Notes from my visit to a pressings plant. They run their own transfer presses and pay for every stoppage and repair.

They need a compact pneumatic clamp, a sheet metal gripper, that rides on a transfer arm, takes a panel by its trim edge and carries it to the next station. They buy sets of three: two clamps hold the sheet square to the clamp's long axis, one holds it in line. They want 1,000 sets a year.

- Sheet: steel, 0.4 to 1 mm. Tooth marks on the trim are fine.
- Grip: 600 N at 6 bar, both sides added together. Each clamp carries 2 kg at up to 20 m/s².
- The panel must stay held if the air fails, and let go on command.
- One gripping face sets the panel's height and may shift by 0.5 mm at most.
- Open, the square-holding clamps must let the panel lift straight off. The in-line one must open 12 mm over the whole grip.
- Opening or closing: 0.15 s.
- Room per clamp, at any point of its movement, fittings aside: 130 mm long, 65 mm across, 45 mm wide. Mass: 350 g at most.
- Air: 2 to 7 bar, M5 connections to ISO 16030. Nothing electric; the press watches the panels.
- Surroundings: -30 to 82 °C, oil mist and dirt.
- Their arms take either a 35 mm round rear end, 14.5 mm long, 28.6 mm across two flats, with two opposite 5 mm keyways; or a side face with two M4 threads 18 mm apart and a 5 mm dowel hole midway, 36.5 mm from the rear.
- Worn gripping faces must be changed on the line with ordinary hexagon keys, and seals must be catalogue items.

It should be a mid-priced product. We machine and assemble in house, and have regular suppliers for castings, forgings, mouldings, pressings, sintered parts, rubber, heat treatment and coatings.

# The design

**Six hundred newtons from a small cylinder**

The grip counts both sides, so each jaw presses with 300 N. At a friction of 0.2 on two faces that holds 120 N. A 2 kg panel at 20 m/s² plus gravity needs 60 N, so at 6 bar the grip rating governs.

A swinging jaw with its tip 22 mm from the pivot needs 300 × 22 = 6.6 N·m. A plain crank of the same length would need 300 N of pull, 312 N with seal drag. At 6 bar, with an 8 mm rod, that is a 27 mm bore. With 4.9 mm of wall and 4.3 mm of side cover on each side, the clamp becomes 45.4 mm wide, over the limit, and when the air fails it has nothing but trapped air to hold the panel with. A toggle would hold, but it is strong at one sheet thickness only.

So I take a 20 mm bore and let a roller run down a cam slot in the moving jaw, ending in a shallow wedge. The piston pulls to close. The rod side gives 264 mm² × 0.6 = 158 N, about 146 N after drag. Pushing to close would give more force, but would put the lock at the pivot end of the stroke, 9 mm out: about 240 N a jaw, too little. Pulling locks at 16 to 22 mm, and opening gets the full face, 188 N.

The wedge is about 7.5°. With grease at a friction of 0.1, the sliders count 0.1 and the roller 0.064, because it slips on a 4 mm pin inside a 6.3 mm diameter. The roller force is 146 / (0.132 + 0.164) = 493 N. On 1 mm sheet the roller stands about 17 mm from the pivot, so each tip gets 493 × 17 / 22 = 380 N, or about 740 N in total after pivot friction. Without air, friction resists 0.164 / 0.132 = 1.2 times what the slope pushes back. A steeper wedge would lose that.

The lock is 6 mm long and turns the jaw about 2°. With some 0.4 mm of play and give taken up, it covers sheet from 0.3 to 1.1 mm. Beyond it a knee leads into a curved slot that swings the jaw open over the rest of the 13 mm stroke.

For strength I take 7 bar on thin sheet: (185 − 12) / 0.296 = 584 N at the roller, say 590 N, and nearly as much at the tip. I load each tip with 600 N.

**One body, two directions of grip**

If both jaws moved, the panel's height would move with them. One jaw is therefore fixed, by the pivot pin and a stepped key 16 mm away. Only the jaws differ between the two kinds of clamp, so body, cylinder and tips run at 3,000 a year.

The jaws lie side by side on one 6 mm hardened dowel in a 19.1 mm yoke. Each is 9.4 mm thick, with its tail thinned to 4.7 mm so that the 8.5 mm cross piece on the rod passes between. The heads return to the middle, so the tips meet squarely. The flange jaws open 62°, the straight ones 50°.

The cam pin is a 4 mm dowel. Its ends sit in steel sliders that run in slots in the yoke walls and carry the cam's side force. The roller sits off centre: 590 × 5.1 × 19.3 / 24.4 = 2.4 N·m, or 380 MPa, which a hardened dowel takes: its fatigue strength in bending is above 500 MPa. Stamped spring steel plates, 1.5 mm thick, close both sides and trap pins, key and sliders without circlips.

The body is 6061-T6, milled and turned from flat bar and anodised. Rear 12 cm³, block 22 and yoke 11, less 15 of bore, slots and holes, make 30 cm³: 81 g in aluminium, 236 g in steel, which would break the mass limit. A casting would still need nearly every face machined.

The jaws are investment cast in 42CrMo4. Their offset heads and stepped tails would waste much bar, and forging dies are hard to repay at 1,000 or 2,000 of a shape. Pivot bore, tip seat and the moving jaw's cam are machined afterwards. The lock's flank must be hardened: the roller presses it with about 1,200 MPa. The roller is 100Cr6, turned, hardened and ground. Sliders are sintered, because they are small prisms with one hole and we need 6,000 a year. The tips are tool steel O1 with milled teeth.

**Air past the piston**

The front M5 port opens into a turned groove at the cylinder's end. The rear port lies over the piston's travel, so a 2 mm passage takes its air back to the plug, and a pressed ball shuts the passage's outer end. Both ports stand 10 mm off centre, where the tap drill leaves 0.75 mm of wall to the bore.

The piston and rod are one turned piece of 7075-T6. A countersunk M4 screw draws the cross piece on; at 2.5 N·m the spigot's 20 mm² end carries about 155 MPa. An O-ring seals the piston, and a bought lip seal and plastic bush serve the rod. A 1 mm rubber pad ends each stroke. Two air hoses are the only lines from the press.

**Building it and keeping it running**

Ball, bush and rod seal go in first, then the piston from the rear. The cross piece is screwed on, and the plug closes the cylinder. The jaws, with tips fitted, enter the yoke; pivot pin and key go in from the side, then cam pin, roller, sliders and plates. Every screw carries a locking patch; the plug gets removable thread lock.

Each tip comes off with one M5 screw and a 3 mm key, from the toothed side. On the open flange clamp only about 23 mm is free before the moving tip's screw, so the key's short leg must be used. For the piston seals the press's air is shut off and both hoses come off, which empties the cylinder; then the clamp comes off a rear mount, the plug opens with an 8 mm key, and the piston screw behind it with a 2.5 mm one.

**Against the brief**

- Grip of 600 N on 0.4 to 1 mm sheet: met by calculation when greased, 740 N at 1 mm. If friction rises to 0.15 it falls to about 570 N there, a miss that the larger bore below would mend. To be tested.
- 2 kg at 20 m/s²: met against slipping at 6 bar, 120 N against 60 N; missed at 2 bar, where 53 − 12 = 41 N of pull grips with about 210 N and holds 42 N. That needs a 23 mm bore, with cam and jaws reworked for 7 bar, unless the buyer carries panels only above 2.7 bar, which is to be asked. The tilting moment of an overhanging panel is to be tested.
- Holding without air: missed. By calculation the wedge holds with a margin of 1.2, which is too thin where a falling panel can hurt someone, since a friction of 0.08 uses it up. Before release a pilot-operated check valve at the front port has to keep the closing air in, with a hand vent to empty the cylinder before the plug is opened; the model has neither. The valve is still to be found or designed: to open with 2 bar against 7 bar trapped, its pilot piston needs more than 7 / 2 = 3.5 times the seat's area, and it must stand -30 to 82 °C, clear the open jaw and take its pilot air from the rear port's line. Its opening, and the hold under vibration, are then to be tested.
- Letting go: after a lock made at 7 bar, at a friction of 0.15, I need about 64 N. At 6 bar I have 188 N: met. At 2 bar I have 63 N: missed, so the sliders need a slicker coating or the wedge more slope, with the check valve then holding the panel. To be worked out and tested.
- Face shift of 0.5 mm: about 0.25 mm estimated, from pin and key play. To be tested.
- Opening: met. The flange clamp's moving tip stands 17 mm back from the gripped strip; the straight one clears 13.6 mm at its heel, 13.4 with 2° of shake, against 12.
- 0.15 s: 87 mm/s at the piston, to be tested. The pads do not survive unthrottled strokes, so the press needs flow controls.
- Room: met. Longest 115 mm, with the flange jaw at 46°; 58 mm across, with the straight jaw open; 38.4 mm wide; the limits are 130, 65 and 45.
- Mass: met, about 267 g each, which leaves 83 g for the check valve and the cam's cover.
- Air connections, no electrics, both mounts: met. An arm that uses the side face must fit the 28 mm between the rear lugs and the side plates.
- 2 to 7 bar and -30 to 82 °C: seals, bush and check valve to be tested at the ends.
- Oil mist and dirt: the NBR and polyurethane seals stand mineral oil. The cam is open to dirt and needs a cover, not yet drawn. To be tested.
- Repair with hexagon keys, catalogue seals: met.
- Price and 1,000 sets a year: processes suit the volume; not costed.

Three weak spots stay open. Sheet above about 1.1 mm stops the roller on the knee, where it is not locked; the buyer must say whether thicker or doubled trim can come. The swing's steepest pressure angle is estimated at 74°, so a dry cam would stick at a friction near 0.3; greasing is part of the upkeep, at an interval still to be set. And the jaws' peak stress, estimated at 210 MPa with 600 N on a tip, needs a proof load above the 640 N that a friction of 0.08 gives at 7 bar.

design.py (build123d, millimetres) builds the pieces and their assembly, and ends with product, the parts list, where each made piece names the folder of its shop programs. Its other words: bodies: what moves as one, the first standing still; joins: how the copies of a body hold; joints: a tree, each at 0 in the pose drawn; stops: copies that meet at the end of a range; loops: pins that close a linkage; followers: pushed along until they touch; order: each copy with the way it comes from, and how far; show: about six seconds of the product at work; stands: false if it is held, hung or bolted down; mounted: what a wall, door or bench holds; pushed: stays until it is moved on; part_of: the larger machine; yearly: how many are made in a year; spec: the ratings, loads, sizes and flows of such a product; drives: what moves each axis; tools: tool points with their payload; tolerances: datums, sizes and fits that matter, by piece. Part 1 of 2:

FILE: design.py
"""A clamp's own frame: z along the cylinder from the rear face, y through the side plates, +x toward the fixed jaw.
The piston pulls a roller down a cam slot to close the moving jaw, and wedges it there. The fixed jaw is keyed to the yoke."""

import math

from build123d import *


ON_BASE = (Align.CENTER, Align.CENTER, Align.MIN)
HANGING = (Align.CENTER, Align.CENTER, Align.MAX)
BREAK = 0.3  # lead-ins and broken edges

M4, M4_PITCH, M4_DRILL = 4, 0.7, 3.3
M5, M5_PITCH, M5_DRILL = 5, 0.8, 4.2

# Low head cap screws, DIN 7984: thread, length, head diameter, head height, key
PLATE_SCREW = (M4, 6, 7, 2.8, 2.5)
TIP_SCREW = (M5, 10, 8.5, 3.5, 3)

# Impact plates
PLATE_W, PLATE_L, PLATE_T, PLATE_R = 25.4, 42, 1.5, 5.5
PLATE_Z = 62.5
PLATE_HOLES, PLATE_HOLE_D = (18, 20), 4.5

# Body, outside
WIDTH = 38.4
BODY_X, BODY_Y, BODY_L = 28.6, WIDTH - 2 * (PLATE_T + PLATE_SCREW[3]), 81
BODY_CHAMFER = 0.5
REAR_D, REAR_L, LUG_L, KEYWAY = 35, 14.5, 13.5, 5  # round rear mounting
LUG_WALL = 1.2  # a lug's end and keyway flank stand upright so far, and are chamfered above
YOKE_X, YOKE_GAP, YOKE_FLOOR, YOKE_R = PLATE_W, 19.1, 40.5, 3.2
WAIST_Z, WAIST_R = (42, 46), 8
NOSE_Z, NOSE_X, NOSE_R = 76, 12, 6
MOUNT_Z, MOUNT_PITCH, DOWEL_D = 36.5, 18, 5  # side mounting: two M4 and a 5 H7 dowel hole
MOUNT_THREAD, MOUNT_DEPTH, DOWEL_DEPTH = 7, 8.5, 5.5
OPEN_PORT_Z, CLOSE_PORT_Z = 20.5, 31  # M5 x 0.8 air ports, ISO 16030
PORT_Y = 10
PORT_THREAD, PORT_DEPTH = 5.8, 7  # 4.6 of full thread and the tap's lead, for a fitting's 4 long stud
COUNTERSINK = 0.3  # on the radius, at the mouth of each thread

# Cylinder
BORE, STROKE = 20, 13
BORE_END = 32.5
GALLERY_D = 24  # a groove at the cylinder's end: it opens into the front port, and the hone runs out in it
ROD_D, ROD_PLAY = 8, 0.04
BUSH_OD, BUSH_L, BUSH_FLANGE, BUSH_T, BUSH_CH = 10, 5.5, 15, 1, 0.8  # the rod's bearing, in an H7 seat
SEAL_OD, SEAL_H, SEAL_GROOVE_W, WIPER_HOLE = 11.5, 3.4, 2.7, 9.2  # the rod's seal and wiper snaps in from the yoke, and is hooked out there
PAD_OD, PAD_ID, PAD_T = 16, 7.5, 1  # shock pads of 90 Shore A: 7 bar squeezes them by 0.1
PAD_VENT_D = 1.5  # two holes keep a pad from clinging to the piston as a suction cup
PASSAGE_D, PASSAGE_AT = 2, (-9, 11.5)  # from under the rear port's fitting back to the plug
BALL_D, BALL_SEAT_D, BALL_SEAT_L = 2.5, 2.45, 3  # shuts the passage
NOTCH_D, NOTCH_W, NOTCH_OFFSET = 16, 2, 6.8  # opens the passage into the bore
PASSAGE_ANGLE = math.degrees(math.atan2(PASSAGE_AT[1], PASSAGE_AT[0]))

# Rear plug: tightened to its shoulder with 10 N m and a drop of removable thread lock
PLUG_THREAD, PLUG_PITCH, PLUG_RECESS, PLUG_SHOULDER = 24, 1, 0.3, 6  # M24 x 1, 6H/6g
THREAD_ALLOWANCE = 0.08  # the plug's thread is cut so much under size and the body's so much over
RELIEF_D, RELIEF_W = 24.3, 1.6
PLUG_SEAT_D, PLUG_SEAT_END, PLUG_PLAY = 21, 12.1, 0.1  # wider than the piston's O-ring, which so passes the notch untouched
RING_LEAD = 1.1  # ramps that lead the O-rings into seat and bore
PLUG_RING, PLUG_GROOVE_W, PLUG_RING_Z = (18.5, 1.5), 2, 8.2  # O-ring bore and cord
PLUG_KEY, PLUG_KEY_L, PLUG_PILOT_L, PLUG_BOSS_L = 8, 5.5, 7.5, PAD_T
PLUG_LIP_D, PLUG_LIP_L = 9.4, 0.9  # the rear shock pad is buttoned over this lip, which enters the piston's counterbore

# Piston and cross piece
PISTON_D, PISTON_T = BORE - 0.1, 6.5
PISTON_RING, PISTON_GROOVE_W = (16.5, 2), 2.6
SPIGOT_D, SPIGOT_L, SPIGOT_PLAY, SPIGOT_BREAK = 7, 1.4, 0.06, 0.2  # its end bears on the floor of its seat with 20 mm2
SPIGOT_SEAT_L, ROD_LEAD = 1.2, 1.2
PISTON_SCREW_L, PISTON_SCREW_HEAD, PISTON_SCREW_KEY, PISTON_HOLE = 35, 9, 2.5, 4.2  # ISO 10642, tightened to 2.5 N m
PISTON_SCREW_THREAD = 20  # part threaded as ISO 10642 has it: the O-ring seals on the plain shank
PISTON_SCREW_SINK, PISTON_SINK_D = 2, 10  # its head lies below the piston's face
SCREW_RING, SCREW_RING_SEAT_D, SCREW_RING_SEAT_L = (4, 1), 5.6, PISTON_SCREW_SINK + 3.9
CROSS_BAR, CROSS_W = 9, 8.5  # square bar, thinned to pass between the jaws' tails
CROSS_BELOW, CROSS_ABOVE = 8.7, 3.4  # from the cam pin

# Pins, roller and sliders
PIVOT_Z = 73
PIVOT_D, CAM_PIN_D, PIN_L, PIN_PLAY = 6, 4, 28, 0.05  # ISO 8734 dowels
SLOT_W, LOCK_OVERRUN = 6.5, 2
SLOT_PLAY = 0.2  # it lies on the flank that opens the jaw, so that none of the lock is lost to it
OVERRUN, SWING_OVERRUN = 0.6, 1.2  # straight and curved slots run on past the stroke, so that only the shock pads stop it
ROLLER_D, ROLLER_L, ROLLER_FLOAT = SLOT_W - SLOT_PLAY, 5.2, 0.1
FIXED_SLOT_W = CAM_PIN_D + 1  # the cam pin passes the fixed jaw freely
GUIDE_W, GUIDE_R = 7, 2.1  # slots in the yoke walls
SLIDER_W, SLIDER_L, SLIDER_T, SLIDER_R = GUIDE_W - 0.08, 8, 5.1, 1.6
KEY_AT = (8.1, -14)  # from the pivot: a stepped pin in the yoke wall holds the fixed jaw's tail
KEY_HEAD_D, KEY_HEAD_L, KEY_HEAD_PLAY = DOWEL_D, 5.3, 0.03
KEY_STEM_D, KEY_STEM_L, KEY_STEM_PLAY = 4.5, 4.6, 0.01  # a close fit: the steel jaw holds the key upright
KEY_CROWN_L, KEY_CROWN_R = 3, 60  # the head is crowned toward the jaw, so that it bears inside the aluminium wall and not on the hole's rim
KEY_ROOT_D = KEY_HEAD_D - KEY_HEAD_PLAY - KEY_CROWN_L**2 / KEY_CROWN_R

# Cam: distances of the pin from the pivot, and the slot's three parts
CAM_CLOSED = 22
CAM_OPEN = CAM_CLOSED - STROKE
LOCK_ANGLE, LOCK_L, LOCK_R = 8, 6, 120  # the faint curve keeps the wedge at about 7.5 degrees all along
LOCK_TAKE_UP = 0.1  # the lock lies so far to the closing side, to take up a part of the pins' play on thin sheet
KNEE_FLANK_R, SWING_R = 2.5, 10
KNEE_R = KNEE_FLANK_R + SLOT_W / 2
FLANGE_OPENING = 62
STRAIGHT_OPENING = 50

# Jaws, measured from the pivot with the tips parallel
JAW_T, TAIL_T, JAW_PLAY = 9.4, 4.7, 0.1
JAW_IN = JAW_PLAY / 2
JAW_OUT = JAW_IN + JAW_T
TAIL_IN = JAW_OUT - TAIL_T
TAIL_R, TAIL_FRONT, TAIL_BACK = 29.5, 7, 6
TAIL_FRONT_R, TAIL_BACK_R, BLEND_R = 1.5, 5, 3
MOVING_HUB, FIXED_HUB, HUB_BOSS, STEP_Z = 8, 8.5, 4.7, 3
STRAIGHT_REACH, STRAIGHT_BACK = 21.5, 16
FLANGE_REACH, FLANGE_GRIP_Z, FLANGE_BACK = 22, 15.8, 14.4
HEAD_W, HEAD_HEEL, HEAD_NOSE, ARM_END = 12.7, 8, 9, 7.5  # from the tip's screw
LIP_AT, LIP_BELOW = 6.5, 6
MOVING_NOSE_R, FIXED_NOSE_R, HEEL_R, FIXED_STEP_R = 3.5, 2, 1.5, 1.5
SEAT_PAD, SEAT_RELIEF, CAST_R = 8, 0.3, 0.6
BOW_R, BOW_X = 27.7, 11  # back of the moving flange jaw
BOW_THROAT_R, MOVING_THROAT_R, FIXED_THROAT_R, SADDLE_R, SADDLE_X = 9.4, 6, 5.5, 7.5, 7.8
BOW_HOLES, BOW_HOLE_D = [(-4.7, 15), (-0.9, 20.5), (4.6, 24.6)], 5
RECESS_RIM, RECESS_TIP, RECESS_TIP_R, RECESS_ROOT, RECESS_ROOT_R = 2, (5.7, 25), 2.7, (-7.5, 11), 5.3
RECESS_DEPTH = 4.7

# Tips, measured down from the crests of their teeth
TIP_W, TIP_L, TIP_LIP_L, TIP_LIP_H, TIP_PLAY = 18.6, 12.4, 11, 5, 0.2
TIP_BORE = 9
TIP_HOLE, TIP_BORE_DEPTH = 5.5, 4.4
TOOTH_ANGLE = 60
FIXED_SEAT, FIXED_TEETH = 7.5, (3.1, 2.5, 4, 6)  # pitch, height, rows along, rows across
MOVING_SEAT, MOVING_TEETH = 6.6, (2.5, 1.8, 4, 6)
MOVING_HEEL, HEEL_CHAMFER = 7.2, 2.3

# Along the cylinder, with the piston at its rear stop
PISTON_Z = BORE_END - BUSH_T - PAD_T - STROKE - PISTON_T
PLUG_END = PISTON_Z - PAD_T
PLUG_TIP = PLUG_END + PLUG_BOSS_L + PLUG_LIP_L
CAM_PIN_Z = PIVOT_Z - CAM_CLOSED
ROD_END = CAM_PIN_Z - CROSS_BELOW + SPIGOT_SEAT_L
SEAL_Z = BORE_END + BUSH_L - BUSH_T
GUIDE_Z, GUIDE_L = CAM_PIN_Z + STROKE / 2, SLIDER_L + STROKE + 2 * OVERRUN

AJAR = 2
MIDDLE_AT, MIDDLE_TURN = (32, 26.5), -5
RIGHT_AT, RIGHT_TURN = (106, 104), 226

# Each tip's place on its jaw: x along the jaw, z toward the work
STRAIGHT_FIXED = Plane((0, 0, STRAIGHT_REACH), x_dir=(0, 0, 1), z_dir=(-1, 0, 0))
STRAIGHT_MOVING = Plane((0, 0, STRAIGHT_REACH), x_dir=(0, 0, 1), z_dir=(1, 0, 0))
FLANGE_FIXED = Plane((FLANGE_REACH, 0, FLANGE_GRIP_Z), x_dir=(1, 0, 0), z_dir=(0, 0, 1))
FLANGE_MOVING = Plane((FLANGE_REACH, 0, FLANGE_GRIP_Z), x_dir=(1, 0, 0), z_dir=(0, 0, -1))


def across(y):
    """The plane at y, for sketches in x and z; it faces -y."""
    return Plane.XZ.offset(-y)


def polar(radius, degrees):
    return Vector(radius * math.cos(math.radians(degrees)), radius * math.sin(math.radians(degrees)))


def nearest(shapes, *points):
    """Of these vertices or edges, the one nearest to each point."""
    return [min(shapes, key=lambda s: (s.center() - Vector(p)).length) for p in points]


def turned(profile):
    """A solid of revolution about z from (radius, z) points."""
    with BuildPart() as part:
        with BuildSketch(Plane.XZ):
            Polygon(*profile, align=None)
        revolve(axis=Axis.Z)
    return part.part


def drilled(d, depth, sink=0.0, angle=140):
    """What a drill takes out below z = 0: the hole, its point and a 90 degree countersink."""
    r = d / 2
    mouth = [(0, 0), (r + sink, 0), (r, -sink)] if sink else [(0, 0), (r, 0)]
    return turned([*mouth, (r, -depth), (0, -depth - r / math.tan(math.radians(angle / 2)))])


# ---------------------------------------------------------------- body

def body_outline():
    """The block and yoke, seen along y."""
    half = [(BODY_X / 2, REAR_L), (BODY_X / 2, WAIST_Z[0]), (YOKE_X / 2, WAIST_Z[1]), (YOKE_X / 2, NOSE_Z), (NOSE_X / 2, BODY_L)]
    with BuildSketch() as outline:
        Polygon(*half, *[(-x, z) for x, z in reversed(half)], align=None)
        fillet(outline.vertices().filter_by_position(Axis.Y, WAIST_Z[1], WAIST_Z[1]), WAIST_R)
        fillet(outline.vertices().group_by(Axis.Y)[-1], NOSE_R)
    return outline.sketch


def guide_slot():
    with BuildSketch() as slot:
        with Locations((0, GUIDE_Z)):
            RectangleRounded(GUIDE_W, GUIDE_L, GUIDE_R)
    return slot.sketch


def bore_profile():
    """From the rear: plug thread, relief, plug seat, cylinder, gallery, the bush's seat, the seal's groove and the wiper's hole."""
    relief_z, gallery_z, heel_z = PLUG_SHOULDER - RELIEF_W, BORE_END - RELIEF_W, SEAL_Z + SEAL_GROOVE_W
    return [(PLUG_THREAD / 2 + BREAK, 0), (PLUG_THREAD / 2, BREAK), (PLUG_THREAD / 2, relief_z), (RELIEF_D / 2, relief_z), (RELIEF_D / 2, PLUG_SHOULDER),
            (PLUG_SEAT_D / 2 + BREAK, PLUG_SHOULDER), (PLUG_SEAT_D / 2, PLUG_SHOULDER + RING_LEAD), (PLUG_SEAT_D / 2, PLUG_SEAT_END), (BORE / 2, PLUG_SEAT_END + RING_LEAD),
            (BORE / 2, gallery_z), (GALLERY_D / 2, gallery_z), (GALLERY_D / 2, BORE_END), (BUSH_OD / 2 + BREAK, BORE_END), (BUSH_OD / 2, BORE_END + BREAK),
            (BUSH_OD / 2, SEAL_Z), (SEAL_OD / 2, SEAL_Z), (SEAL_OD / 2, heel_z), (WIPER_HOLE / 2, heel_z), (WIPER_HOLE / 2, YOKE_FLOOR)]


PLATE_SCREWS_AT = [(i * PLATE_HOLES[0] / 2, PLATE_Z + j * PLATE_HOLES[1] / 2) for j in (-1, 1) for i in (-1, 1)]
MOUNTS_AT = [(-MOUNT_PITCH / 2, MOUNT_Z), (MOUNT_PITCH / 2, MOUNT_Z)]
PORTS_AT = [(PORT_Y, OPEN_PORT_Z), (-PORT_Y, CLOSE_PORT_Z)]
KEY_HOLE_AT = (KEY_AT[0], PIVOT_Z + KEY_AT[1])


def make_body():
    outline, slot = body_outline(), guide_slot()
    cylinder = turned([(0, 0), *bore_profile(), (0, YOKE_FLOOR)])
    sides = [Plane((0, side * BODY_Y / 2, 0), x_dir=(1, 0, 0), z_dir=(0, side, 0)) for side in (-1, 1)]
    port_face = Plane((-BODY_X / 2, 0, 0), x_dir=(0, 0, 1), z_dir=(-1, 0, 0))
    rear_face = Plane((*PASSAGE_AT, 0), z_dir=(0, 0, -1))
    wall, brow, run = (BODY_Y - YOKE_GAP) / 2, BODY_Y / 2 + LUG_WALL, (REAR_D - BODY_Y) / 2
    with BuildPart() as rear:
        Cylinder(REAR_D / 2, REAR_L, align=ON_BASE)
        chamfer(rear.edges().sort_by(Axis.Z)[0], BODY_CHAMFER)
        Box(BODY_X, 2 * REAR_D, REAR_L, align=ON_BASE, mode=Mode.INTERSECT)
        with BuildSketch(across(BODY_Y / 2), across(-REAR_D / 2)):  # the lugs' ends and their keyways
            with Locations((0, LUG_L)):
                Rectangle(REAR_D, REAR_L, align=(Align.CENTER, Align.MIN))
            Rectangle(KEYWAY, REAR_L, align=(Align.CENTER, Align.MIN))
        extrude(amount=-run, mode=Mode.SUBTRACT)
        with BuildSketch():  # chamfers along the keyways
            Polygon((KEYWAY / 2, brow), (KEYWAY / 2 + run, brow + run), (-KEYWAY / 2 - run, brow + run), (-KEYWAY / 2, brow), align=None)
            mirror(about=Plane.XZ)
        extrude(amount=REAR_L, mode=Mode.SUBTRACT)
        with BuildSketch(Plane.YZ):  # and across the lugs' ends
            Polygon((brow, LUG_L), (brow + run, LUG_L - run), (brow + run, LUG_L), align=None)
            mirror(about=Plane.YZ)
        extrude(amount=BODY_X / 2, both=True, mode=Mode.SUBTRACT)
    with BuildPart() as body:
        with BuildSketch(Plane.XZ):
            add(outline)
        extrude(amount=BODY_Y / 2, both=True)
        rims = body.faces().filter_by(Axis.Y).edges()
        chamfer([e for e in rims if e.center().Z > REAR_L + 1], BODY_CHAMFER)
        add(rear.part)
        with BuildSketch(Plane.YZ):  # the yoke's gap
            with Locations((0, YOKE_FLOOR)):
                RectangleRounded(YOKE_GAP, BODY_L, YOKE_R, align=(Align.CENTER, Align.MIN))
        extrude(amount=BODY_X, both=True, mode=Mode.SUBTRACT)
        with BuildSketch(Plane.XZ):
            add(slot)
            with Locations((0, PIVOT_Z)):
                Circle((PIVOT_D + PIN_PLAY) / 2)
        extrude(amount=BODY_Y, both=True, mode=Mode.SUBTRACT)
        add(cylinder, mode=Mode.SUBTRACT)
        for face, up in zip(sides, (1, -1)):
            with Locations(face):
                with Locations([(x, up * z) for x, z in PLATE_SCREWS_AT]):
                    add(drilled(M4, wall + 1, COUNTERSINK), mode=Mode.SUBTRACT)
                with Locations((0, up * PIVOT_Z)):
                    add(drilled(PIVOT_D + PIN_PLAY, 1, BREAK), mode=Mode.SUBTRACT)
        with Locations(sides[0]):
            with Locations(MOUNTS_AT):
                add(drilled(M4, MOUNT_THREAD, COUNTERSINK, 180), mode=Mode.SUBTRACT)
                add(drilled(M4_DRILL, MOUNT_DEPTH), mode=Mode.SUBTRACT)
            with Locations((0, MOUNT_Z)):
                add(drilled(DOWEL_D, DOWEL_DEPTH, BREAK), mode=Mode.SUBTRACT)
            with Locations(KEY_HOLE_AT):
                add(drilled(KEY_HEAD_D, wall + 1, BREAK), mode=Mode.SUBTRACT)
        with Locations(port_face):
            with Locations([(z, y) for y, z in PORTS_AT]):
                add(drilled(M5, PORT_THREAD, COUNTERSINK, 180), mode=Mode.SUBTRACT)
                add(drilled(M5_DRILL, PORT_DEPTH), mode=Mode.SUBTRACT)
        with Locations(rear_face):
            add(drilled(PASSAGE_D, OPEN_PORT_Z), mode=Mode.SUBTRACT)
            add(drilled(BALL_SEAT_D, BALL_SEAT_L, BREAK / 2, 180), mode=Mode.SUBTRACT)
        with Locations(polar(NOTCH_OFFSET, PASSAGE_ANGLE) + (0, 0, PLUG_END)):
            Cylinder(NOTCH_D / 2, NOTCH_W, align=ON_BASE, mode=Mode.SUBTRACT)
    return body.part


def plate_outline():
    with BuildSketch() as outline:
        RectangleRounded(PLATE_W, PLATE_L, PLATE_R)
        with GridLocations(*PLATE_HOLES, 2, 2):
            Circle(PLATE_HOLE_D / 2, mode=Mode.SUBTRACT)
    return outline.sketch


def make_impact_plate():
    with BuildPart() as plate:
        extrude(plate_outline(), amount=PLATE_T)
    return plate.part


# ---------------------------------------------------------------- cylinder

def plug_profile():
    """From the rear face over the thread and the nose to the lip that keeps the shock pad."""
    r, nose, lip = PLUG_THREAD / 2, (PLUG_SEAT_D - PLUG_PLAY) / 2, PLUG_LIP_D / 2
    return [(0, PLUG_RECESS), (r - 2 * BREAK, PLUG_RECESS), (r, PLUG_RECESS + 2 * BREAK), (r, PLUG_SHOULDER - BREAK), (r - BREAK, PLUG_SHOULDER), (nose, PLUG_SHOULDER),
            (nose, PLUG_END - BREAK), (nose - BREAK, PLUG_END), (lip, PLUG_END), (lip, PLUG_TIP - BREAK), (lip - BREAK, PLUG_TIP), (0, PLUG_TIP)]


def make_rear_plug():
    with BuildPart() as plug:
        add(turned(plug_profile()))
        with BuildSketch(Plane.XY.offset(PLUG_RING_Z)):
            Circle(PLUG_THREAD / 2)
            Circle(PLUG_RING[0] / 2, mode=Mode.SUBTRACT)
        extrude(amount=PLUG_GROOVE_W / 2, both=True, mode=Mode.SUBTRACT)
        with BuildSketch(Plane.XY.offset(PLUG_END)):  # the shock pad's groove
            Circle(PAD_OD / 2)
            Circle(ROD_D / 2, mode=Mode.SUBTRACT)
        extrude(amount=PLUG_BOSS_L, mode=Mode.SUBTRACT)
        with Locations((0, 0, PLUG_RECESS)):
            Cylinder(PLUG_KEY / 2 + 0.1, PLUG_PILOT_L, align=ON_BASE, mode=Mode.SUBTRACT)
        with BuildSketch(Plane.XY.offset(PLUG_RECESS)):
            RegularPolygon(PLUG_KEY / 2, 6, major_radius=False)
        extrude(amount=PLUG_KEY_L, mode=Mode.SUBTRACT)
    return plug.part


def piston_profile():
    """The outside, from the rear face to the end of the rod's spigot."""
    r, rod, end = PISTON_D / 2, (ROD_D - ROD_PLAY) / 2, ROD_END - PISTON_Z
    spigot, neck = (SPIGOT_D - SPIGOT_PLAY) / 2, end - SPIGOT_L
    return [(r - BREAK, 0), (r, BREAK), (r, PISTON_T - BREAK), (r - BREAK, PISTON_T), (rod, PISTON_T), (rod, neck - ROD_LEAD),
            (spigot, neck), (spigot, end - SPIGOT_BREAK), (spigot - SPIGOT_BREAK, end)]


def make_piston():
    apex, mouth, seat, hole = PISTON_SCREW_HEAD / 2 + PISTON_SCREW_SINK, PISTON_SINK_D / 2, SCREW_RING_SEAT_D / 2, PISTON_HOLE / 2
    outside = piston_profile()
    inside = [(hole, outside[-1][1]), (hole, SCREW_RING_SEAT_L), (seat, SCREW_RING_SEAT_L), (seat, apex - seat), (mouth, apex - mouth), (mouth, 0)]
    with BuildPart() as piston:
        add(turned(outside + inside))
        with BuildSketch(Plane.XY.offset(PISTON_T / 2)):
            Circle(BORE / 2)
            Circle(PISTON_RING[0] / 2, mode=Mode.SUBTRACT)
        extrude(amount=PISTON_GROOVE_W / 2, both=True, mode=Mode.SUBTRACT)
    return piston.part


def make_cross_piece():
    """Its origin lies on the cam pin."""
    with BuildPart() as block:
        with Locations((0, 0, -CROSS_BELOW)):
            Box(CROSS_BAR, CROSS_W, CROSS_BELOW + CROSS_ABOVE, align=ON_BASE)
        with Locations(Plane.XY.offset(-CROSS_BELOW).rotated((180, 0, 0))):
            add(drilled(SPIGOT_D, SPIGOT_SEAT_L, BREAK, 180), mode=Mode.SUBTRACT)
            add(drilled(M4, CROSS_BELOW, angle=180), mode=Mode.SUBTRACT)
        with Locations(across(-CROSS_W / 2)):
            add(drilled(CAM_PIN_D + PIN_PLAY, CROSS_W, BREAK), mode=Mode.SUBTRACT)
    return block.part


PAD_VENTS_AT = [(0, side * (PAD_OD + PAD_ID) / 4) for side in (-1, 1)]


def make_shock_pad():
    with BuildPart() as pad:
        Cylinder(PAD_OD / 2, PAD_T, align=ON_BASE)
        Hole(PAD_ID / 2)
        with Locations(PAD_VENTS_AT):
            Hole(PAD_VENT_D / 2)
    return pad.part


# ---------------------------------------------------------------- cam

def make_cam_roller():
    with BuildPart() as roller:
        Cylinder(ROLLER_D / 2, ROLLER_L, align=ON_BASE)
        chamfer(roller.edges().filter_by(GeomType.CIRCLE), BREAK)
        Hole((CAM_PIN_D + PIN_PLAY) / 2)
    return roller.part


def make_slider():
    with BuildPart() as slider:
        with BuildSketch():
            RectangleRounded(SLIDER_W, SLIDER_L, SLIDER_R)
            Circle((CAM_PIN_D + PIN_PLAY) / 2, mode=Mode.SUBTRACT)
        extrude(amount=SLIDER_T)
    return slider.part


def make_jaw_key():
    """Its origin lies on the sloped shoulder; the crowned head stands in the yoke wall, the stem hangs in the fixed jaw."""
    head, stem = (KEY_HEAD_D - KEY_HEAD_PLAY) / 2, (KEY_STEM_D - KEY_STEM_PLAY) / 2
    root, crest = (KEY_ROOT_D / 2, 0), (head, KEY_CROWN_L)
    with BuildPart() as key:
        with BuildSketch(Plane.XZ):
            with BuildLine():
                Polyline(crest, (head, KEY_HEAD_L), (0, KEY_HEAD_L), (0, -KEY_STEM_L), (stem, -KEY_STEM_L), (stem, -BREAK), root)
                RadiusArc(root, crest, -KEY_CROWN_R)
            make_face()
        revolve(axis=Axis.Z)
        chamfer(key.edges().sort_by(Axis.Z)[0], BREAK)
        chamfer(key.edges().sort_by(Axis.Z)[-1], BREAK / 2)
    return key.part


LOCK_AT, LOCK_HEADING = Vector(SLOT_PLAY / 2 + LOCK_TAKE_UP, -CAM_CLOSED), polar(1, 90 + LOCK_ANGLE)


def cam_line(opening):
    """The middle of a jaw's slot, from locked to open: the lock, a knee, and an arc round the pivot. A fixed jaw's is straight."""
    with BuildLine() as way:
        if not opening:
            Line((0, -CAM_CLOSED - OVERRUN), (0, OVERRUN - CAM_OPEN))
        else:
            Line(LOCK_AT - LOCK_HEADING * LOCK_OVERRUN, LOCK_AT)
            lock = JernArc(LOCK_AT, LOCK_HEADING, LOCK_R, -math.degrees(LOCK_L / LOCK_R))
            knee, end = lock @ 1 + (lock % 1).rotate(Axis.Z, 90) * KNEE_R, polar(CAM_OPEN, 270 - opening)
            span, centres = (end - knee).length, KNEE_R + SWING_R
            spread = math.degrees(math.acos((span**2 + centres**2 - SWING_R**2) / (2 * span * centres)))
            outward = (end - knee).normalized().rotate(Axis.Z, -spread)
            swing = knee + outward * centres
            beyond = swing + (end - swing).rotate(Axis.Z, -math.degrees(SWING_OVERRUN / SWING_R))
            RadiusArc(lock @ 1, knee + outward * KNEE_R, -KNEE_R)
            RadiusArc(knee + outward * KNEE_R, beyond, SWING_R)
    return way.wire()


def cam_slot(opening, stock=0.0):
    with BuildSketch() as slot:
        SlotArc(cam_line(opening), (SLOT_W if opening else FIXED_SLOT_W) - 2 * stock)
    return slot.sketch


def stroke_at(opening, angle):
    """How far the piston stands from its rear stop while the jaw is open by this angle."""
    axis = Edge.make_line((0, 0), polar(CAM_CLOSED, 270 - angle))
    return CAM_CLOSED - axis.closest_points(cam_line(opening))[0].length


# ---------------------------------------------------------------- jaws

def on_tail(x):
    """The point at x on the round end of a jaw's tail."""
    return Vector(x, -math.sqrt(TAIL_R**2 - x**2))


def on_hub(x, hub):
    return Vector(x, -math.sqrt(hub**2 - x**2))


def straight_outline(hub, throat_r):
    """A straight jaw without its head, its back toward -x."""
    end = STRAIGHT_REACH - ARM_END
    throat = Vector(-math.sqrt(max((hub + throat_r) ** 2 - end**2, 0)), end)
    back, front, neck, crown = on_tail(-TAIL_BACK), on_tail(TAIL_FRONT), on_hub(TAIL_FRONT, hub), throat.normalized() * hub
    with BuildSketch() as outline:
        with BuildLine():
            Polyline(throat - (throat_r, 0), (-STRAIGHT_BACK, end), (-STRAIGHT_BACK, 0))
            TangentArc((-STRAIGHT_BACK, 0), back, tangent=(0, -1))
            RadiusArc(back, front, -TAIL_R)
            Line(front, neck)
            RadiusArc(neck, crown, -hub)
            RadiusArc(crown, throat - (throat_r, 0), throat_r)
        make_face()
        for corner, radius in ((back, TAIL_BACK_R), (front, TAIL_FRONT_R), (neck, BLEND_R)):
            fillet(nearest(outline.vertices(), corner), radius)
    return outline.sketch


def bow_outline():
    """The moving flange jaw without its head."""
    end, top, seat = FLANGE_REACH - ARM_END, FLANGE_MOVING.origin.Z + FLANGE_BACK, FLANGE_MOVING.origin.Z + MOVING_SEAT
    throat = Vector(math.sqrt((MOVING_HUB + BOW_THROAT_R) ** 2 - (seat - BOW_THROAT_R) ** 2), seat - BOW_THROAT_R)
    widest = (BOW_X - BOW_R, top - BOW_R)
    back, front, neck, crown = on_tail(-TAIL_BACK), on_tail(TAIL_FRONT), on_hub(TAIL_FRONT, MOVING_HUB), throat.normalized() * MOVING_HUB
    with BuildSketch() as outline:
        with BuildLine():
            Polyline((throat.X, seat), (end, seat), (end, top), (BOW_X, top))
            RadiusArc((BOW_X, top), widest, -BOW_R)
            TangentArc(widest, back, tangent=(0, -1))
            RadiusArc(back, front, -TAIL_R)
            Line(front, neck)
            RadiusArc(neck, crown, -MOVING_HUB)
            RadiusArc(crown, (throat.X, seat), BOW_THROAT_R)
        make_face()
        for corner, radius in ((back, TAIL_BACK_R), (front, TAIL_FRONT_R), (neck, BLEND_R)):
            fillet(nearest(outline.vertices(), corner), radius)
    return outline.sketch


def bow_recess():
    """The kidney round the three holes: it follows the jaw's back."""
    centre = Vector(BOW_X, FLANGE_MOVING.origin.Z + FLANGE_BACK - BOW_R)
    tip, root = Vector(RECESS_TIP), Vector(RECESS_ROOT)
    rim = [c + (c - centre).normalized() * r for c, r in ((tip, RECESS_TIP_R), (root, RECESS_ROOT_R))]
    throat = [tip + polar(RECESS_TIP_R, -60), root + polar(RECESS_ROOT_R, -12)]
    with BuildSketch() as recess:
        with BuildLine():
            RadiusArc(*rim, RECESS_RIM - BOW_R)
            Line(rim[1], throat[1])
            RadiusArc(throat[1], throat[0], 2 * MOVING_HUB)
            Line(throat[0], rim[0])
        make_face()
        for at, radius in ((tip, RECESS_TIP_R), (root, RECESS_ROOT_R)):
            with Locations(at):
                Circle(radius)
    return recess.sketch


def saddle_outline():
    """The fixed flange jaw without its head."""
    end = FLANGE_REACH - ARM_END
    saddle = Vector(SADDLE_X, math.sqrt((FIXED_HUB + SADDLE_R) ** 2 - SADDLE_X**2))
    horn = (end, saddle.Y - math.sqrt(SADDLE_R**2 - (end - SADDLE_X) ** 2))
    back, front, neck, crown = on_tail(end), on_tail(-TAIL_FRONT), on_hub(-TAIL_FRONT, FIXED_HUB), saddle.normalized() * FIXED_HUB
    with BuildSketch() as outline:
        with BuildLine():
            Line(horn, back)
            RadiusArc(back, front, TAIL_R)
            Line(front, neck)
            ThreePointArc(neck, (-FIXED_HUB, 0), crown)
            RadiusArc(crown, horn, -SADDLE_R)
        make_face()
        for corner, radius in ((back, BLEND_R), (front, TAIL_FRONT_R), (neck, BLEND_R), (horn, 2 * BREAK)):
            fillet(nearest(outline.vertices(), corner), radius)
    return outline.sketch


def head_outline(back, seat, nose_r):
    """A jaw's head in its tip's frame: the seat between two reliefs, and the lip at its nose."""
    pad, relief = SEAT_PAD / 2, -seat - SEAT_RELIEF
    with BuildSketch() as head:
        Polygon((-HEAD_HEEL, -back), (HEAD_NOSE, -back), (HEAD_NOSE, -LIP_BELOW), (LIP_AT, -LIP_BELOW), (LIP_AT, relief), (pad, relief), (pad, -seat),
                (-pad, -seat), (-pad, relief), (-HEAD_HEEL, relief), align=None)
        fillet(nearest(head.vertices(), (HEAD_NOSE, -back)), nose_r)
        fillet(nearest(head.vertices(), (HEAD_NOSE, -LIP_BELOW)), 2 * BREAK)
    return head.sketch


def heel_corner(back):
    """What rounds a head's heel, where it overhangs the arm."""
    with BuildSketch() as corner:
        with Locations((HEEL_R - HEAD_HEEL, HEEL_R - back)):
            Rectangle(HEEL_R, HEEL_R, align=Align.MAX)
            Circle(HEEL_R, mode=Mode.SUBTRACT)
    return corner.sketch


def thin_zone(moving):
    """Where a jaw has half its thickness, so that its tail passes the cross piece."""
    size = 2 * BODY_L
    with BuildSketch() as zone:
        with Locations((0, STEP_Z if moving else -HUB_BOSS)):
            Rectangle(size, size, align=(Align.CENTER, Align.MAX))
        if moving:
            Circle(HUB_BOSS, mode=Mode.SUBTRACT)
            with Locations((0, -HUB_BOSS)):
                Rectangle(size, size, align=(Align.MIN, Align.MIN), mode=Mode.SUBTRACT)
            fillet(nearest(zone.vertices(), (-HUB_BOSS, STEP_Z)), TAIL_FRONT_R)
    return zone.sketch


def cast_pocket(outline, floor, way, radius=CAST_R):
    """What a pocket takes out of a jaw, from its filleted floor at y = floor toward way * y."""
    with BuildPart() as pocket:
        with BuildSketch(across(floor)):
            add(outline)
        extrude(amount=JAW_T, dir=(0, way, 0))
        fillet(pocket.edges().filter_by_position(Axis.Y, floor - BREAK, floor + BREAK), radius)
    return pocket.part


def jaw_blank(outline, tip, back, moving, stock=0.0):
    """A jaw before its slot and holes, its origin on the pivot. The moving jaw lies at +y; stock stands on the faces that are machined."""
    side = 1 if moving else -1
    seat, nose_r, step_r = (MOVING_SEAT, MOVING_NOSE_R, CAST_R) if moving else (FIXED_SEAT, FIXED_NOSE_R, FIXED_STEP_R)
    head, corner, step = head_outline(back, seat, nose_r), heel_corner(back), cast_pocket(thin_zone(moving), side * TAIL_IN, -side, step_r)
    middle = Plane(tip.origin, x_dir=tip.x_dir, z_dir=-tip.y_dir)
    with BuildPart() as jaw:
        with BuildSketch(across(side * (JAW_IN - stock))):
            add(outline)
        extrude(amount=JAW_T + 2 * stock, dir=(0, side, 0))
        add(step, mode=Mode.SUBTRACT)
        with BuildSketch(middle):
            add(head)
            if stock:
                with Locations((0, -seat)):
                    Rectangle(SEAT_PAD, 2 * stock)
        extrude(amount=HEAD_W / 2 + stock, both=True)
        with BuildSketch(middle.offset(side * JAW_IN * middle.z_dir.Y)):
            add(corner)
        extrude(amount=HEAD_W, dir=(0, -side, 0), mode=Mode.SUBTRACT)
    return jaw.part


def bow_blank(stock=0.0):
    blank, recess = jaw_blank(bow_outline(), FLANGE_MOVING, FLANGE_BACK, True, stock), cast_pocket(bow_recess(), JAW_OUT - RECESS_DEPTH, 1)
    with BuildPart() as jaw:
        add(blank)
        add(recess, mode=Mode.SUBTRACT)
        with BuildSketch(Plane.XZ):
            with Locations(BOW_HOLES):
                Circle(BOW_HOLE_D / 2)
        extrude(amount=2 * JAW_T, both=True, mode=Mode.SUBTRACT)
    return jaw.part


def saddle_blank(stock=0.0):
    return jaw_blank(saddle_outline(), FLANGE_FIXED, FLANGE_BACK, False, stock)


def straight_moving_blank(stock=0.0):
    return jaw_blank(straight_outline(MOVING_HUB, MOVING_THROAT_R), STRAIGHT_MOVING, STRAIGHT_BACK, True, stock)


def straight_fixed_blank(stock=0.0):
    return jaw_blank(mirror(straight_outline(FIXED_HUB, FIXED_THROAT_R), Plane.YZ), STRAIGHT_FIXED, STRAIGHT_BACK, False, stock)


def finished_jaw(blank, tip, back, opening):
    """Slot, pivot bore, the M5 thread for the tip, and a fixed jaw's key hole."""
    slot, side = cam_slot(opening), 1 if opening else -1
    with BuildPart() as jaw:
        add(blank)
        with BuildSketch(Plane.XZ):
            add(slot)
        extrude(amount=2 * JAW_T, both=True, mode=Mode.SUBTRACT)
        for y, way in ((JAW_OUT, side), (JAW_IN, -side)):
            with Locations(Plane((0, side * y, 0), z_dir=(0, way, 0))):
                add(drilled(PIVOT_D + PIN_PLAY, JAW_T, BREAK), mode=Mode.SUBTRACT)
        with Locations(Plane(tip.origin - tip.z_dir * back, z_dir=-tip.z_dir)):
            add(drilled(M5, back - LIP_BELOW, 2 * COUNTERSINK), mode=Mode.SUBTRACT)
        if not opening:
            with Locations(across(-JAW_OUT)), Locations(KEY_AT):
                add(drilled(KEY_STEM_D, JAW_T, BREAK), mode=Mode.SUBTRACT)
    return jaw.part


def make_moving_flange_jaw():
    return finished_jaw(bow_blank(), FLANGE_MOVING, FLANGE_BACK, FLANGE_OPENING)


def make_fixed_flange_jaw():
    return finished_jaw(saddle_blank(), FLANGE_FIXED, FLANGE_BACK, 0)


def make_moving_straight_jaw():
    return finished_jaw(straight_moving_blank(), STRAIGHT_MOVING, STRAIGHT_BACK, STRAIGHT_OPENING)


def make_fixed_straight_jaw():
    return finished_jaw(straight_fixed_blank(), STRAIGHT_FIXED, STRAIGHT_BACK, 0)


# ---------------------------------------------------------------- tips

def tooth_centres(teeth):
    """The rows along the jaw start at the tip's front; those across it are centred."""
    pitch, _, along, rows = teeth
    return [TIP_L / 2 - pitch * (k + 0.5) for k in range(along)], [pitch * (k - (rows - 1) / 2) for k in range(rows)]


def toothed_tip(seat, teeth, heel):
    """Its origin lies on the screw's axis, level with the crests."""
    pitch, height = teeth[:2]
    xs, ys = tooth_centres(teeth)
    with BuildPart() as tip:
        with Locations((TIP_L / 2, 0, -height)):
            Box(TIP_L / 2 + heel, TIP_W, seat - height, align=(Align.MAX, Align.CENTER, Align.MAX))
        if heel > TIP_L / 2:
            chamfer(nearest(tip.edges(), (-heel, 0, -height)), HEEL_CHAMFER)
        with BuildSketch(Plane.XY.offset(-seat)):  # lips astride the jaw's head
            Rectangle(TIP_LIP_L, TIP_W)
            Rectangle(TIP_L, HEAD_W + TIP_PLAY, mode=Mode.SUBTRACT)
        extrude(amount=-TIP_LIP_H)
        for x in xs:
            for y in ys:
                with BuildSketch(Plane((x, y, -height))):
                    Rectangle(pitch, pitch)
                extrude(amount=height, taper=TOOTH_ANGLE / 2)
        CounterBoreHole(TIP_HOLE / 2, TIP_BORE / 2, TIP_BORE_DEPTH)
    return tip.part


def make_fixed_tip():
    return toothed_tip(FIXED_SEAT, FIXED_TEETH, TIP_L / 2)


def make_moving_tip():
    return toothed_tip(MOVING_SEAT, MOVING_TEETH, MOVING_HEEL)


# ---------------------------------------------------------------- bought parts

def low_head_screw(d, length, head_d, head_h, key):
    with BuildPart() as screw:
        Cylinder(head_d / 2, head_h, align=ON_BASE)
        fillet(screw.edges().sort_by(Axis.Z)[-1], d / 10)
        Cylinder(d / 2, length, align=HANGING)
        chamfer(screw.edges().sort_by(Axis.Z)[0], d / 10)
        with BuildSketch(Plane.XY.offset(head_h)):
            RegularPolygon(key / 2, 6, major_radius=False)
        extrude(amount=-0.75 * head_h, mode=Mode.SUBTRACT)
    return screw.part


def make_plate_screw():
    return low_head_screw(*PLATE_SCREW)


def make_tip_screw():
    return low_head_screw(*TIP_SCREW)


def make_piston_screw():
    r, head = M4 / 2, PISTON_SCREW_HEAD / 2
    with BuildPart() as screw:
        add(turned([(0, 0), (head, 0), (r, r - head), (r, M4 / 10 - PISTON_SCREW_L), (r - M4 / 10, -PISTON_SCREW_L), (0, -PISTON_SCREW_L)]))
        with BuildSketch():
            RegularPolygon(PISTON_SCREW_KEY / 2, 6, major_radius=False)
        extrude(amount=-0.7 * PISTON_SCREW_KEY, mode=Mode.SUBTRACT)
    return screw.part


def dowel(d):
    with BuildPart() as pin:
        Cylinder(d / 2, PIN_L)
        chamfer(pin.edges().filter_by(GeomType.CIRCLE), d / 12)
    return pin.part


def make_pivot_pin():
    return dowel(PIVOT_D)


def make_cam_pin():
    return dowel(CAM_PIN_D)


def o_ring(bore, cord):
    with BuildPart() as ring:
        Torus((bore + cord) / 2, cord / 2)
    return ring.part


def make_piston_o_ring():
    return o_ring(*PISTON_RING)


def make_plug_o_ring():
    return o_ring(*PLUG_RING)


def make_screw_o_ring():
    return o_ring(*SCREW_RING)


def make_rod_bush():
    """Its flange stands on z = 0."""
    with BuildPart() as bush:
        with Locations((0, 0, BUSH_T - BUSH_L)):
            Cylinder(BUSH_OD / 2, BUSH_L, align=ON_BASE)
        chamfer(bush.edges().filter_by(GeomType.CIRCLE).sort_by(Axis.Z)[0], BUSH_CH, BUSH_CH * math.tan(math.radians(30)), reference=bush.faces().filter_by(GeomType.CYLINDER)[0])
        Cylinder(BUSH_FLANGE / 2, BUSH_T, align=ON_BASE)
        Cylinder(ROD_D / 2, 3 * BUSH_L, mode=Mode.SUBTRACT)
        rims = bush.edges().filter_by(GeomType.CIRCLE)
        chamfer(rims.group_by(Axis.Z)[-1].sort_by(SortBy.RADIUS)[0], 0.3 * BUSH_T)
        fillet(rims.group_by(Axis.Z)[-1].sort_by(SortBy.RADIUS)[-1], 0.2 * BUSH_T)
    return bush.part


def make_rod_seal():
    """A U-cup with its heel on z = 0: below it two lips press on the rod and the groove, above it a third wipes the rod."""
    r, w = ROD_D / 2, (SEAL_OD - ROD_D) / 2
    section = [(0.5, -0.35), (0.25, -0.75), (0.05, -0.75), (-0.1, -0.6), (0.08, -0.3), (0.08, 0), (-0.05, 0.25), (0.15, 0.25), (0.32, 0),
               (0.95, 0), (0.95, -0.3), (1.1, -0.6), (0.95, -0.75), (0.75, -0.75)]
    return turned([(r + a * w, b * SEAL_H) for a, b in section])


def make_sealing_ball():
    with BuildPart() as ball:
        Sphere(BALL_D / 2)
    return ball.part

# ---------------------------------------------------------------- the three clamps

LEAN = math.degrees(math.atan((STRAIGHT_BACK - BODY_X / 2) / PIVOT_Z))
CLAMPS = [Location(), Pos(*MIDDLE_AT, BODY_X / 2) * Rot(Z=MIDDLE_TURN) * Rot(Y=90 - LEAN), Pos(*RIGHT_AT) * Rot(Z=RIGHT_TURN)]
NAMES = ["left", "middle", "right"]
OPENINGS = [FLANGE_OPENING, STRAIGHT_OPENING, FLANGE_OPENING]
ANGLES = [AJAR, AJAR, FLANGE_OPENING]
STROKES = [stroke_at(FLANGE_OPENING, AJAR), stroke_at(STRAIGHT_OPENING, AJAR), STROKE]
PIVOTS = [at * Pos(Z=PIVOT_Z) for at in CLAMPS]
SWUNG = [at * Rot(Y=-angle) for at, angle in zip(PIVOTS, ANGLES)]
PISTONS = [at * Pos(Z=PISTON_Z + s) for at, s in zip(CLAMPS, STROKES)]
CAM_PINS = [at * Pos(Z=CAM_PIN_Z + s) for at, s in zip(CLAMPS, STROKES)]
FIXED_TIPS = [at * Location(tip) for at, tip in zip(PIVOTS, (FLANGE_FIXED, STRAIGHT_FIXED, FLANGE_FIXED))]
MOVING_TIPS = [at * Location(tip) for at, tip in zip(SWUNG, (FLANGE_MOVING, STRAIGHT_MOVING, FLANGE_MOVING))]
OUTWARD = [Rot(X=90), Rot(X=-90)]  # z toward -y, toward +y
FLIP = Rot(X=180)

if __name__ == "__main__":
    body, plate, plug, piston = make_body(), make_impact_plate(), make_rear_plug(), make_piston()
    cross_piece, bush, pad, roller, slider, key = make_cross_piece(), make_rod_bush(), make_shock_pad(), make_cam_roller(), make_slider(), make_jaw_key()
    moving_flange, fixed_flange, fixed_tip, moving_tip = make_moving_flange_jaw(), make_fixed_flange_jaw(), make_fixed_tip(), make_moving_tip()
    plate_screw, tip_screw, piston_screw, pivot_pin, cam_pin = make_plate_screw(), make_tip_screw(), make_piston_screw(), make_pivot_pin(), make_cam_pin()
    piston_ring, plug_ring, screw_ring, rod_seal, ball = make_piston_o_ring(), make_plug_o_ring(), make_screw_o_ring(), make_rod_seal(), make_sealing_ball()
    plates = [at * Pos(Z=PLATE_Z) * way * Pos(Z=BODY_Y / 2) for at in CLAMPS for way in OUTWARD]
    assembly = Compound(children=[
        *[at * body for at in CLAMPS],  # Body
        *[at * Pos(*PASSAGE_AT, BALL_SEAT_L - BALL_D / 2) * ball for at in CLAMPS],  # Sealing ball
        *[at * Pos(Z=SEAL_Z + SEAL_GROOVE_W) * rod_seal for at in CLAMPS],  # Rod seal
        *[at * Pos(Z=BORE_END) * FLIP * bush for at in CLAMPS],  # Rod bush
        *[at * plug for at in CLAMPS],  # Rear plug
        *[at * Pos(Z=PLUG_RING_Z) * plug_ring for at in CLAMPS],  # Plug O-ring
        *[at * Pos(Z=PLUG_END) * pad for at in CLAMPS],  # Shock pad
        *[at * Pos(Z=PISTON_T) * pad for at in PISTONS],  # Shock pad
        *[at * piston for at in PISTONS],  # Piston
        *[at * Pos(Z=PISTON_T / 2) * piston_ring for at in PISTONS],  # Piston O-ring
        *[at * Pos(Z=SCREW_RING_SEAT_L - SCREW_RING[1] / 2) * screw_ring for at in PISTONS],  # Screw O-ring
        *[at * Pos(Z=PISTON_SCREW_SINK) * FLIP * piston_screw for at in PISTONS],  # Piston screw
        *[at * cross_piece for at in CAM_PINS],  # Cross piece
        *[at * OUTWARD[0] * cam_pin for at in CAM_PINS],  # Cam pin
        *[at * OUTWARD[1] * Pos(Z=CROSS_W / 2 + ROLLER_FLOAT) * roller for at in CAM_PINS],  # Cam roller
        *[at * way * Pos(Z=(BODY_Y + YOKE_GAP) / 4 - SLIDER_T / 2) * slider for at in CAM_PINS for way in OUTWARD],  # Slider
        *[at * OUTWARD[0] * pivot_pin for at in PIVOTS],  # Pivot pin
        *[at * OUTWARD[0] * Pos(*KEY_AT, JAW_OUT + JAW_PLAY / 2) * key for at in PIVOTS],  # Jaw key
        *[at * fixed_flange for at in PIVOTS[::2]],  # Fixed flange jaw
        *[at * moving_flange for at in SWUNG[::2]],  # Moving flange jaw
        PIVOTS[1] * make_fixed_straight_jaw(),  # Fixed straight jaw-1
        SWUNG[1] * make_moving_straight_jaw(),  # Moving straight jaw-1
        *[at * fixed_tip for at in FIXED_TIPS],  # Fixed jaw tip
        *[at * moving_tip for at in MOVING_TIPS],  # Moving jaw tip
        *[at * Pos(Z=-TIP_BORE_DEPTH) * tip_screw for at in FIXED_TIPS + MOVING_TIPS],  # Tip screw
        *[at * plate for at in plates],  # Impact plate
        *[at * Pos(x, z - PLATE_Z, PLATE_T) * plate_screw for at in plates for x, z in PLATE_SCREWS_AT],  # Plate screw
    ])


# ---------------------------------------------------------------- product

def point(at, *local):
    return list((at * Pos(*local)).position)


def way(at, *local):
    return list((at * Pos(*local)).position - at.position)


def thread(male, d, pitch, start, end):
    return {"male": male, "d": d, "pitch": pitch, "from": list(start), "to": list(end)}


def low_head(screw, pitch, grams):
    d, length = screw[:2]
    return {"bought": f"low head socket cap screw DIN 7984 M{d}x{length}, class 10.9, {PATCH}", "material": "alloy steel", "finish": BLACK, "grams": grams,
            "threads": [thread(True, d, pitch, (0, 0, 0), (0, 0, -length))]}


def o_ring_of(size):
    return {"bought": f"ORING {size[0]}x{size[1]}", "material": "rubber NBR"}


def jaw_limits(tip, moving):
    """The tip's seat, the lock's flank and the key's hole are held to the pivot: they set where on the cam a sheet is gripped."""
    side, seat = (1, MOVING_SEAT) if moving else (-1, FIXED_SEAT)
    flank = LOCK_AT - LOCK_HEADING * LOCK_OVERRUN / 2 + LOCK_HEADING.rotate(Axis.Z, 90) * SLOT_W / 2
    lock = {"at": [flank.X, TAIL_IN + 2, flank.Y], "place": CAM_PLACE}
    key = {"at": [KEY_AT[0], -TAIL_IN - 2, KEY_AT[1]], "size": "H9", "position": POSITION}
    return {"general": GENERAL, "datums": [[0, side * JAW_OUT, PIVOT_D], [0, side * TAIL_IN, 0]],
            "features": [{"at": point(Location(tip), 0, M5, -seat), "place": PLACE}, lock if moving else key]}


def tip_limits(seat, teeth):
    """The seat is ground to its height under the crests, so that any tip fits any clamp."""
    xs, ys = tooth_centres(teeth)
    return {"general": GENERAL, "datums": [[xs[0], ys[0], 0]], "features": [{"at": [0, M5, -seat], "place": PLACE}]}


def jaw_copies(n):
    """The fixed and the moving jaw of clamp n."""
    style = "straight jaw-1" if n == 2 else f"flange jaw-{(n + 1) // 2}"
    return f"Fixed {style}", f"Moving {style}"


def both(name, n):
    """Clamp n's copies of a piece that it has on the -y and on the +y side."""
    return [f"{name}-{2 * n - 1}", f"{name}-{2 * n}"]


def assembly_steps(n, at):
    def put(copies, local, travel):
        return {"put": copies, "from": way(at, *local), "travel": travel}

    rear, front, sides = (0, 0, -1), (0, 0, 1), ((0, -1, 0), (0, 1, 0))
    steps = [{"put": [f"Body-{n}"], "from": [0, 0, 1], "travel": BODY_L},
             put([f"Sealing ball-{n}"], rear, 6), put([f"Rod bush-{n}"], rear, 40), put([f"Rod seal-{n}"], front, 45),
             {"group": f"piston {n}", "steps": [{"put": [f"Piston-{n}"]}, put([f"Piston O-ring-{n}"], rear, 8), put([f"Shock pad-{n + 3}"], front, 30), put([f"Screw O-ring-{n}"], rear, 8)]},
             put([f"@piston {n}"], rear, 60), put([f"Cross piece-{n}"], front, 45), put([f"Piston screw-{n}"], rear, 65),
             {"group": f"plug {n}", "steps": [{"put": [f"Rear plug-{n}"]}, put([f"Plug O-ring-{n}"], front, 8), put([f"Shock pad-{n}"], front, 8)]},
             put([f"@plug {n}"], rear, 15)]
    for jaw, tip, screw, seat in zip(jaw_copies(n), ("Fixed", "Moving"), (n, n + 3), (FIXED_TIPS[n - 1], MOVING_TIPS[n - 1])):
        onto = {"from": way(seat, 0, 0, 1), "travel": 16}
        steps.append({"group": f"{tip} jaw {n}", "steps": [{"put": [jaw]}, {"put": [f"{tip} jaw tip-{n}"], **onto}, {"put": [f"Tip screw-{screw}"], **onto}]})
        steps.append(put([f"@{tip} jaw {n}"], (1 if tip == "Fixed" else -1, 0, 0), 60))
    steps += [put([f"Pivot pin-{n}"], sides[0], 32), put([f"Jaw key-{n}"], sides[0], 14), put([f"Cam pin-{n}"], sides[0], 32), put([f"Cam roller-{n}"], sides[1], 14)]
    for k, side in enumerate(sides):
        steps += [put([both(name, n)[k]], side, 14) for name in ("Slider", "Impact plate")]
        steps.append(put([f"Plate screw-{8 * (n - 1) + 4 * k + i}" for i in (1, 2, 3, 4)], side, 10))
    return steps


ANODISED, BLACK = "#a09d90 anodised aluminium", "#6c6d72 blackened steel"
BAR, TOP_BAR, STROKE_SECONDS = 6, 7, 0.15
GRIP = 600  # both tips together at 6 bar, on sheet of 0.4 to 1; for strength, each tip is loaded with all of it
PULL_PER_BAR = math.pi / 4 * (BORE**2 - ROD_D**2) / 10
BACKLASH = 0.3  # degrees past each end; the slot's play lets an open jaw shake by up to 2
OVERCLOSE = math.degrees(LOCK_TAKE_UP / CAM_CLOSED)  # an empty jaw closes so far past parallel
JAW_STEEL = "alloy steel 42CrMo4"
GENERAL, PLACE, POSITION, SEAL_RA = "ISO 2768-mK", 0.02, 0.05, 0.4
CAM_PLACE = 0.03  # for the whole flank of the lock, after hardening
PATCH = "with thread lock patch DIN 267-28"
UNITS = list(zip((1, 2, 3), NAMES, CLAMPS))

product = {
    "name": "Compact pneumatic workholding clamp (sheet metal gripper)",
    "yearly": 1000,
    "pieces": {
        "Body": {"folder": "body", "material": "aluminium 6061-T6", "finish": ANODISED, "threads": [thread(False, PLUG_THREAD, PLUG_PITCH, (0, 0, 0), (0, 0, PLUG_SHOULDER - RELIEF_W))]},
        "Rear plug": {"folder": "rear_plug", "material": "aluminium 6061-T6", "finish": ANODISED, "threads": [thread(True, PLUG_THREAD, PLUG_PITCH, (0, 0, PLUG_RECESS), (0, 0, PLUG_SHOULDER))]},
        "Piston": {"folder": "piston", "material": "aluminium 7075-T6", "finish": ANODISED},
        "Cross piece": {"folder": "cross_piece", "material": JAW_STEEL, "finish": BLACK},
        "Jaw key": {"folder": "jaw_key", "material": JAW_STEEL, "finish": BLACK},
        "Shock pad": {"folder": "shock_pad", "material": "rubber NBR", "finish": "black rubber"},
        "Cam roller": {"folder": "cam_roller", "material": "bearing steel 100Cr6", "finish": "ground steel"},
        "Slider": {"folder": "slider", "material": "sintered steel", "finish": "steel"},
        "Fixed flange jaw": {"folder": "fixed_flange_jaw", "material": JAW_STEEL, "finish": BLACK},
        "Moving flange jaw": {"folder": "moving_flange_jaw", "material": JAW_STEEL, "finish": BLACK},
        "Fixed straight jaw": {"folder": "fixed_straight_jaw", "material": JAW_STEEL, "finish": BLACK},
        "Moving straight jaw": {"folder": "moving_straight_jaw", "material": JAW_STEEL, "finish": BLACK},
        "Fixed jaw tip": {"folder": "fixed_tip", "material": "tool steel O1", "finish": BLACK},
        "Moving jaw tip": {"folder": "moving_tip", "material": "tool steel O1", "finish": BLACK},
        "Impact plate": {"folder": "impact_plate", "material": "spring steel", "finish": BLACK},
        "Plate screw": low_head(PLATE_SCREW, M4_PITCH, 1.2),
        "Tip screw": low_head(TIP_SCREW, M5_PITCH, 2.6),
        "Piston screw": {"bought": f"countersunk socket screw ISO 10642 M{M4}x{PISTON_SCREW_L}, part threaded ({PISTON_SCREW_THREAD} long, plain shank), class 10.9, {PATCH}", "material": "alloy steel", "finish": BLACK, "grams": 3.3,
                         "threads": [thread(True, M4, M4_PITCH, (0, 0, PISTON_SCREW_THREAD - PISTON_SCREW_L), (0, 0, -PISTON_SCREW_L))]},
        "Pivot pin": {"bought": f"hardened dowel pin {PIVOT_D} m6 x {PIN_L}, steel, ISO 8734", "material": "hardened steel, 60 HRC", "finish": "ground steel", "grams": 6.2},
        "Cam pin": {"bought": f"hardened dowel pin {CAM_PIN_D} m6 x {PIN_L}, steel, ISO 8734", "material": "hardened steel, 60 HRC", "finish": "ground steel", "grams": 2.7},
        "Piston O-ring": o_ring_of(PISTON_RING),
        "Plug O-ring": o_ring_of(PLUG_RING),
        "Screw O-ring": o_ring_of(SCREW_RING),
        "Rod bush": {"bought": f"flanged plain bush {ROD_D} x {BUSH_OD} x {BUSH_L}, flange {BUSH_FLANGE}, plastic", "material": "filled pa6 with solid lubricant", "finish": "dark grey plastic", "grams": 0.37},
        "Rod seal": {"bought": f"pneumatic rod seal with wiper lip {ROD_D} x {SEAL_OD} x {SEAL_H}, polyurethane u-cup, 12 bar", "material": "polyurethane rubber 80 shore a", "finish": "blue", "grams": 0.2},
        "Sealing ball": {"bought": f"BALL {BALL_D}"},
    },
    "tolerances": {
        "Body": {"general": GENERAL, "datums": [[0, -BODY_Y / 2, OPEN_PORT_Z], [0, (BODY_Y + YOKE_GAP) / 4, PIVOT_Z], [0, -BODY_Y / 2 + 1, MOUNT_Z]], "features": [
            {"at": [BORE / 2, 0, OPEN_PORT_Z], "size": "H8", "ra": SEAL_RA}, {"at": [BUSH_OD / 2, 0, SEAL_Z - 1], "size": "H7"}, {"at": [0, -BODY_Y / 2 + 1, MOUNT_Z], "size": "H7"},
            {"at": [KEY_HOLE_AT[0], -(BODY_Y + YOKE_GAP) / 4, KEY_HOLE_AT[1]], "size": "H7", "position": POSITION},
            *({"at": [i * GUIDE_W / 2, j * (BODY_Y + YOKE_GAP) / 4, GUIDE_Z], "place": PLACE} for i in (-1, 1) for j in (-1, 1))]},
        "Piston": {"general": GENERAL, "features": [{"at": [(ROD_D - ROD_PLAY) / 2, 0, PISTON_T + STROKE], "size": "js8", "ra": SEAL_RA}]},
        "Jaw key": {"general": GENERAL, "features": [{"at": [(KEY_STEM_D - KEY_STEM_PLAY) / 2, 0, -KEY_STEM_L / 2], "size": "js7"}]},
        "Fixed flange jaw": jaw_limits(FLANGE_FIXED, False),
        "Moving flange jaw": jaw_limits(FLANGE_MOVING, True),
        "Fixed straight jaw": jaw_limits(STRAIGHT_FIXED, False),
        "Moving straight jaw": jaw_limits(STRAIGHT_MOVING, True),
        "Fixed jaw tip": tip_limits(FIXED_SEAT, FIXED_TEETH),
        "Moving jaw tip": tip_limits(MOVING_SEAT, MOVING_TEETH),
        "Cam roller": {"general": GENERAL, "features": [{"at": [ROLLER_D / 2, 0, ROLLER_L / 2], "size": "js7"}]},
    },
    "bodies": {
        "bodies": [f"Body-{n}" for n in (1, 2, 3)],
        **{f"{name} piston": [*(f"{piece}-{n}" for piece in ("Piston", "Piston O-ring", "Screw O-ring", "Piston screw", "Cross piece", "Cam pin", "Cam roller")),
                              f"Shock pad-{n + 3}"] for n, name, _ in UNITS},
        **{f"{name} slider {k + 1}": [both("Slider", n)[k]] for n, name, _ in UNITS for k in (0, 1)},
        **{f"{name} jaw": [jaw_copies(n)[1], f"Moving jaw tip-{n}", f"Tip screw-{n + 3}"] for n, name, _ in UNITS},
    },
    # Ball and bush are pressed in; the shock pads are stretched over the rod and into the groove behind the plug's lip
    "joins": [[a, b, "press"] for n in (1, 2, 3) for a, b in (
        (f"Sealing ball-{n}", f"Body-{n}"), (f"Rod bush-{n}", f"Body-{n}"), (f"Shock pad-{n}", f"Rear plug-{n}"), (f"Shock pad-{n + 3}", f"Piston-{n}"))],
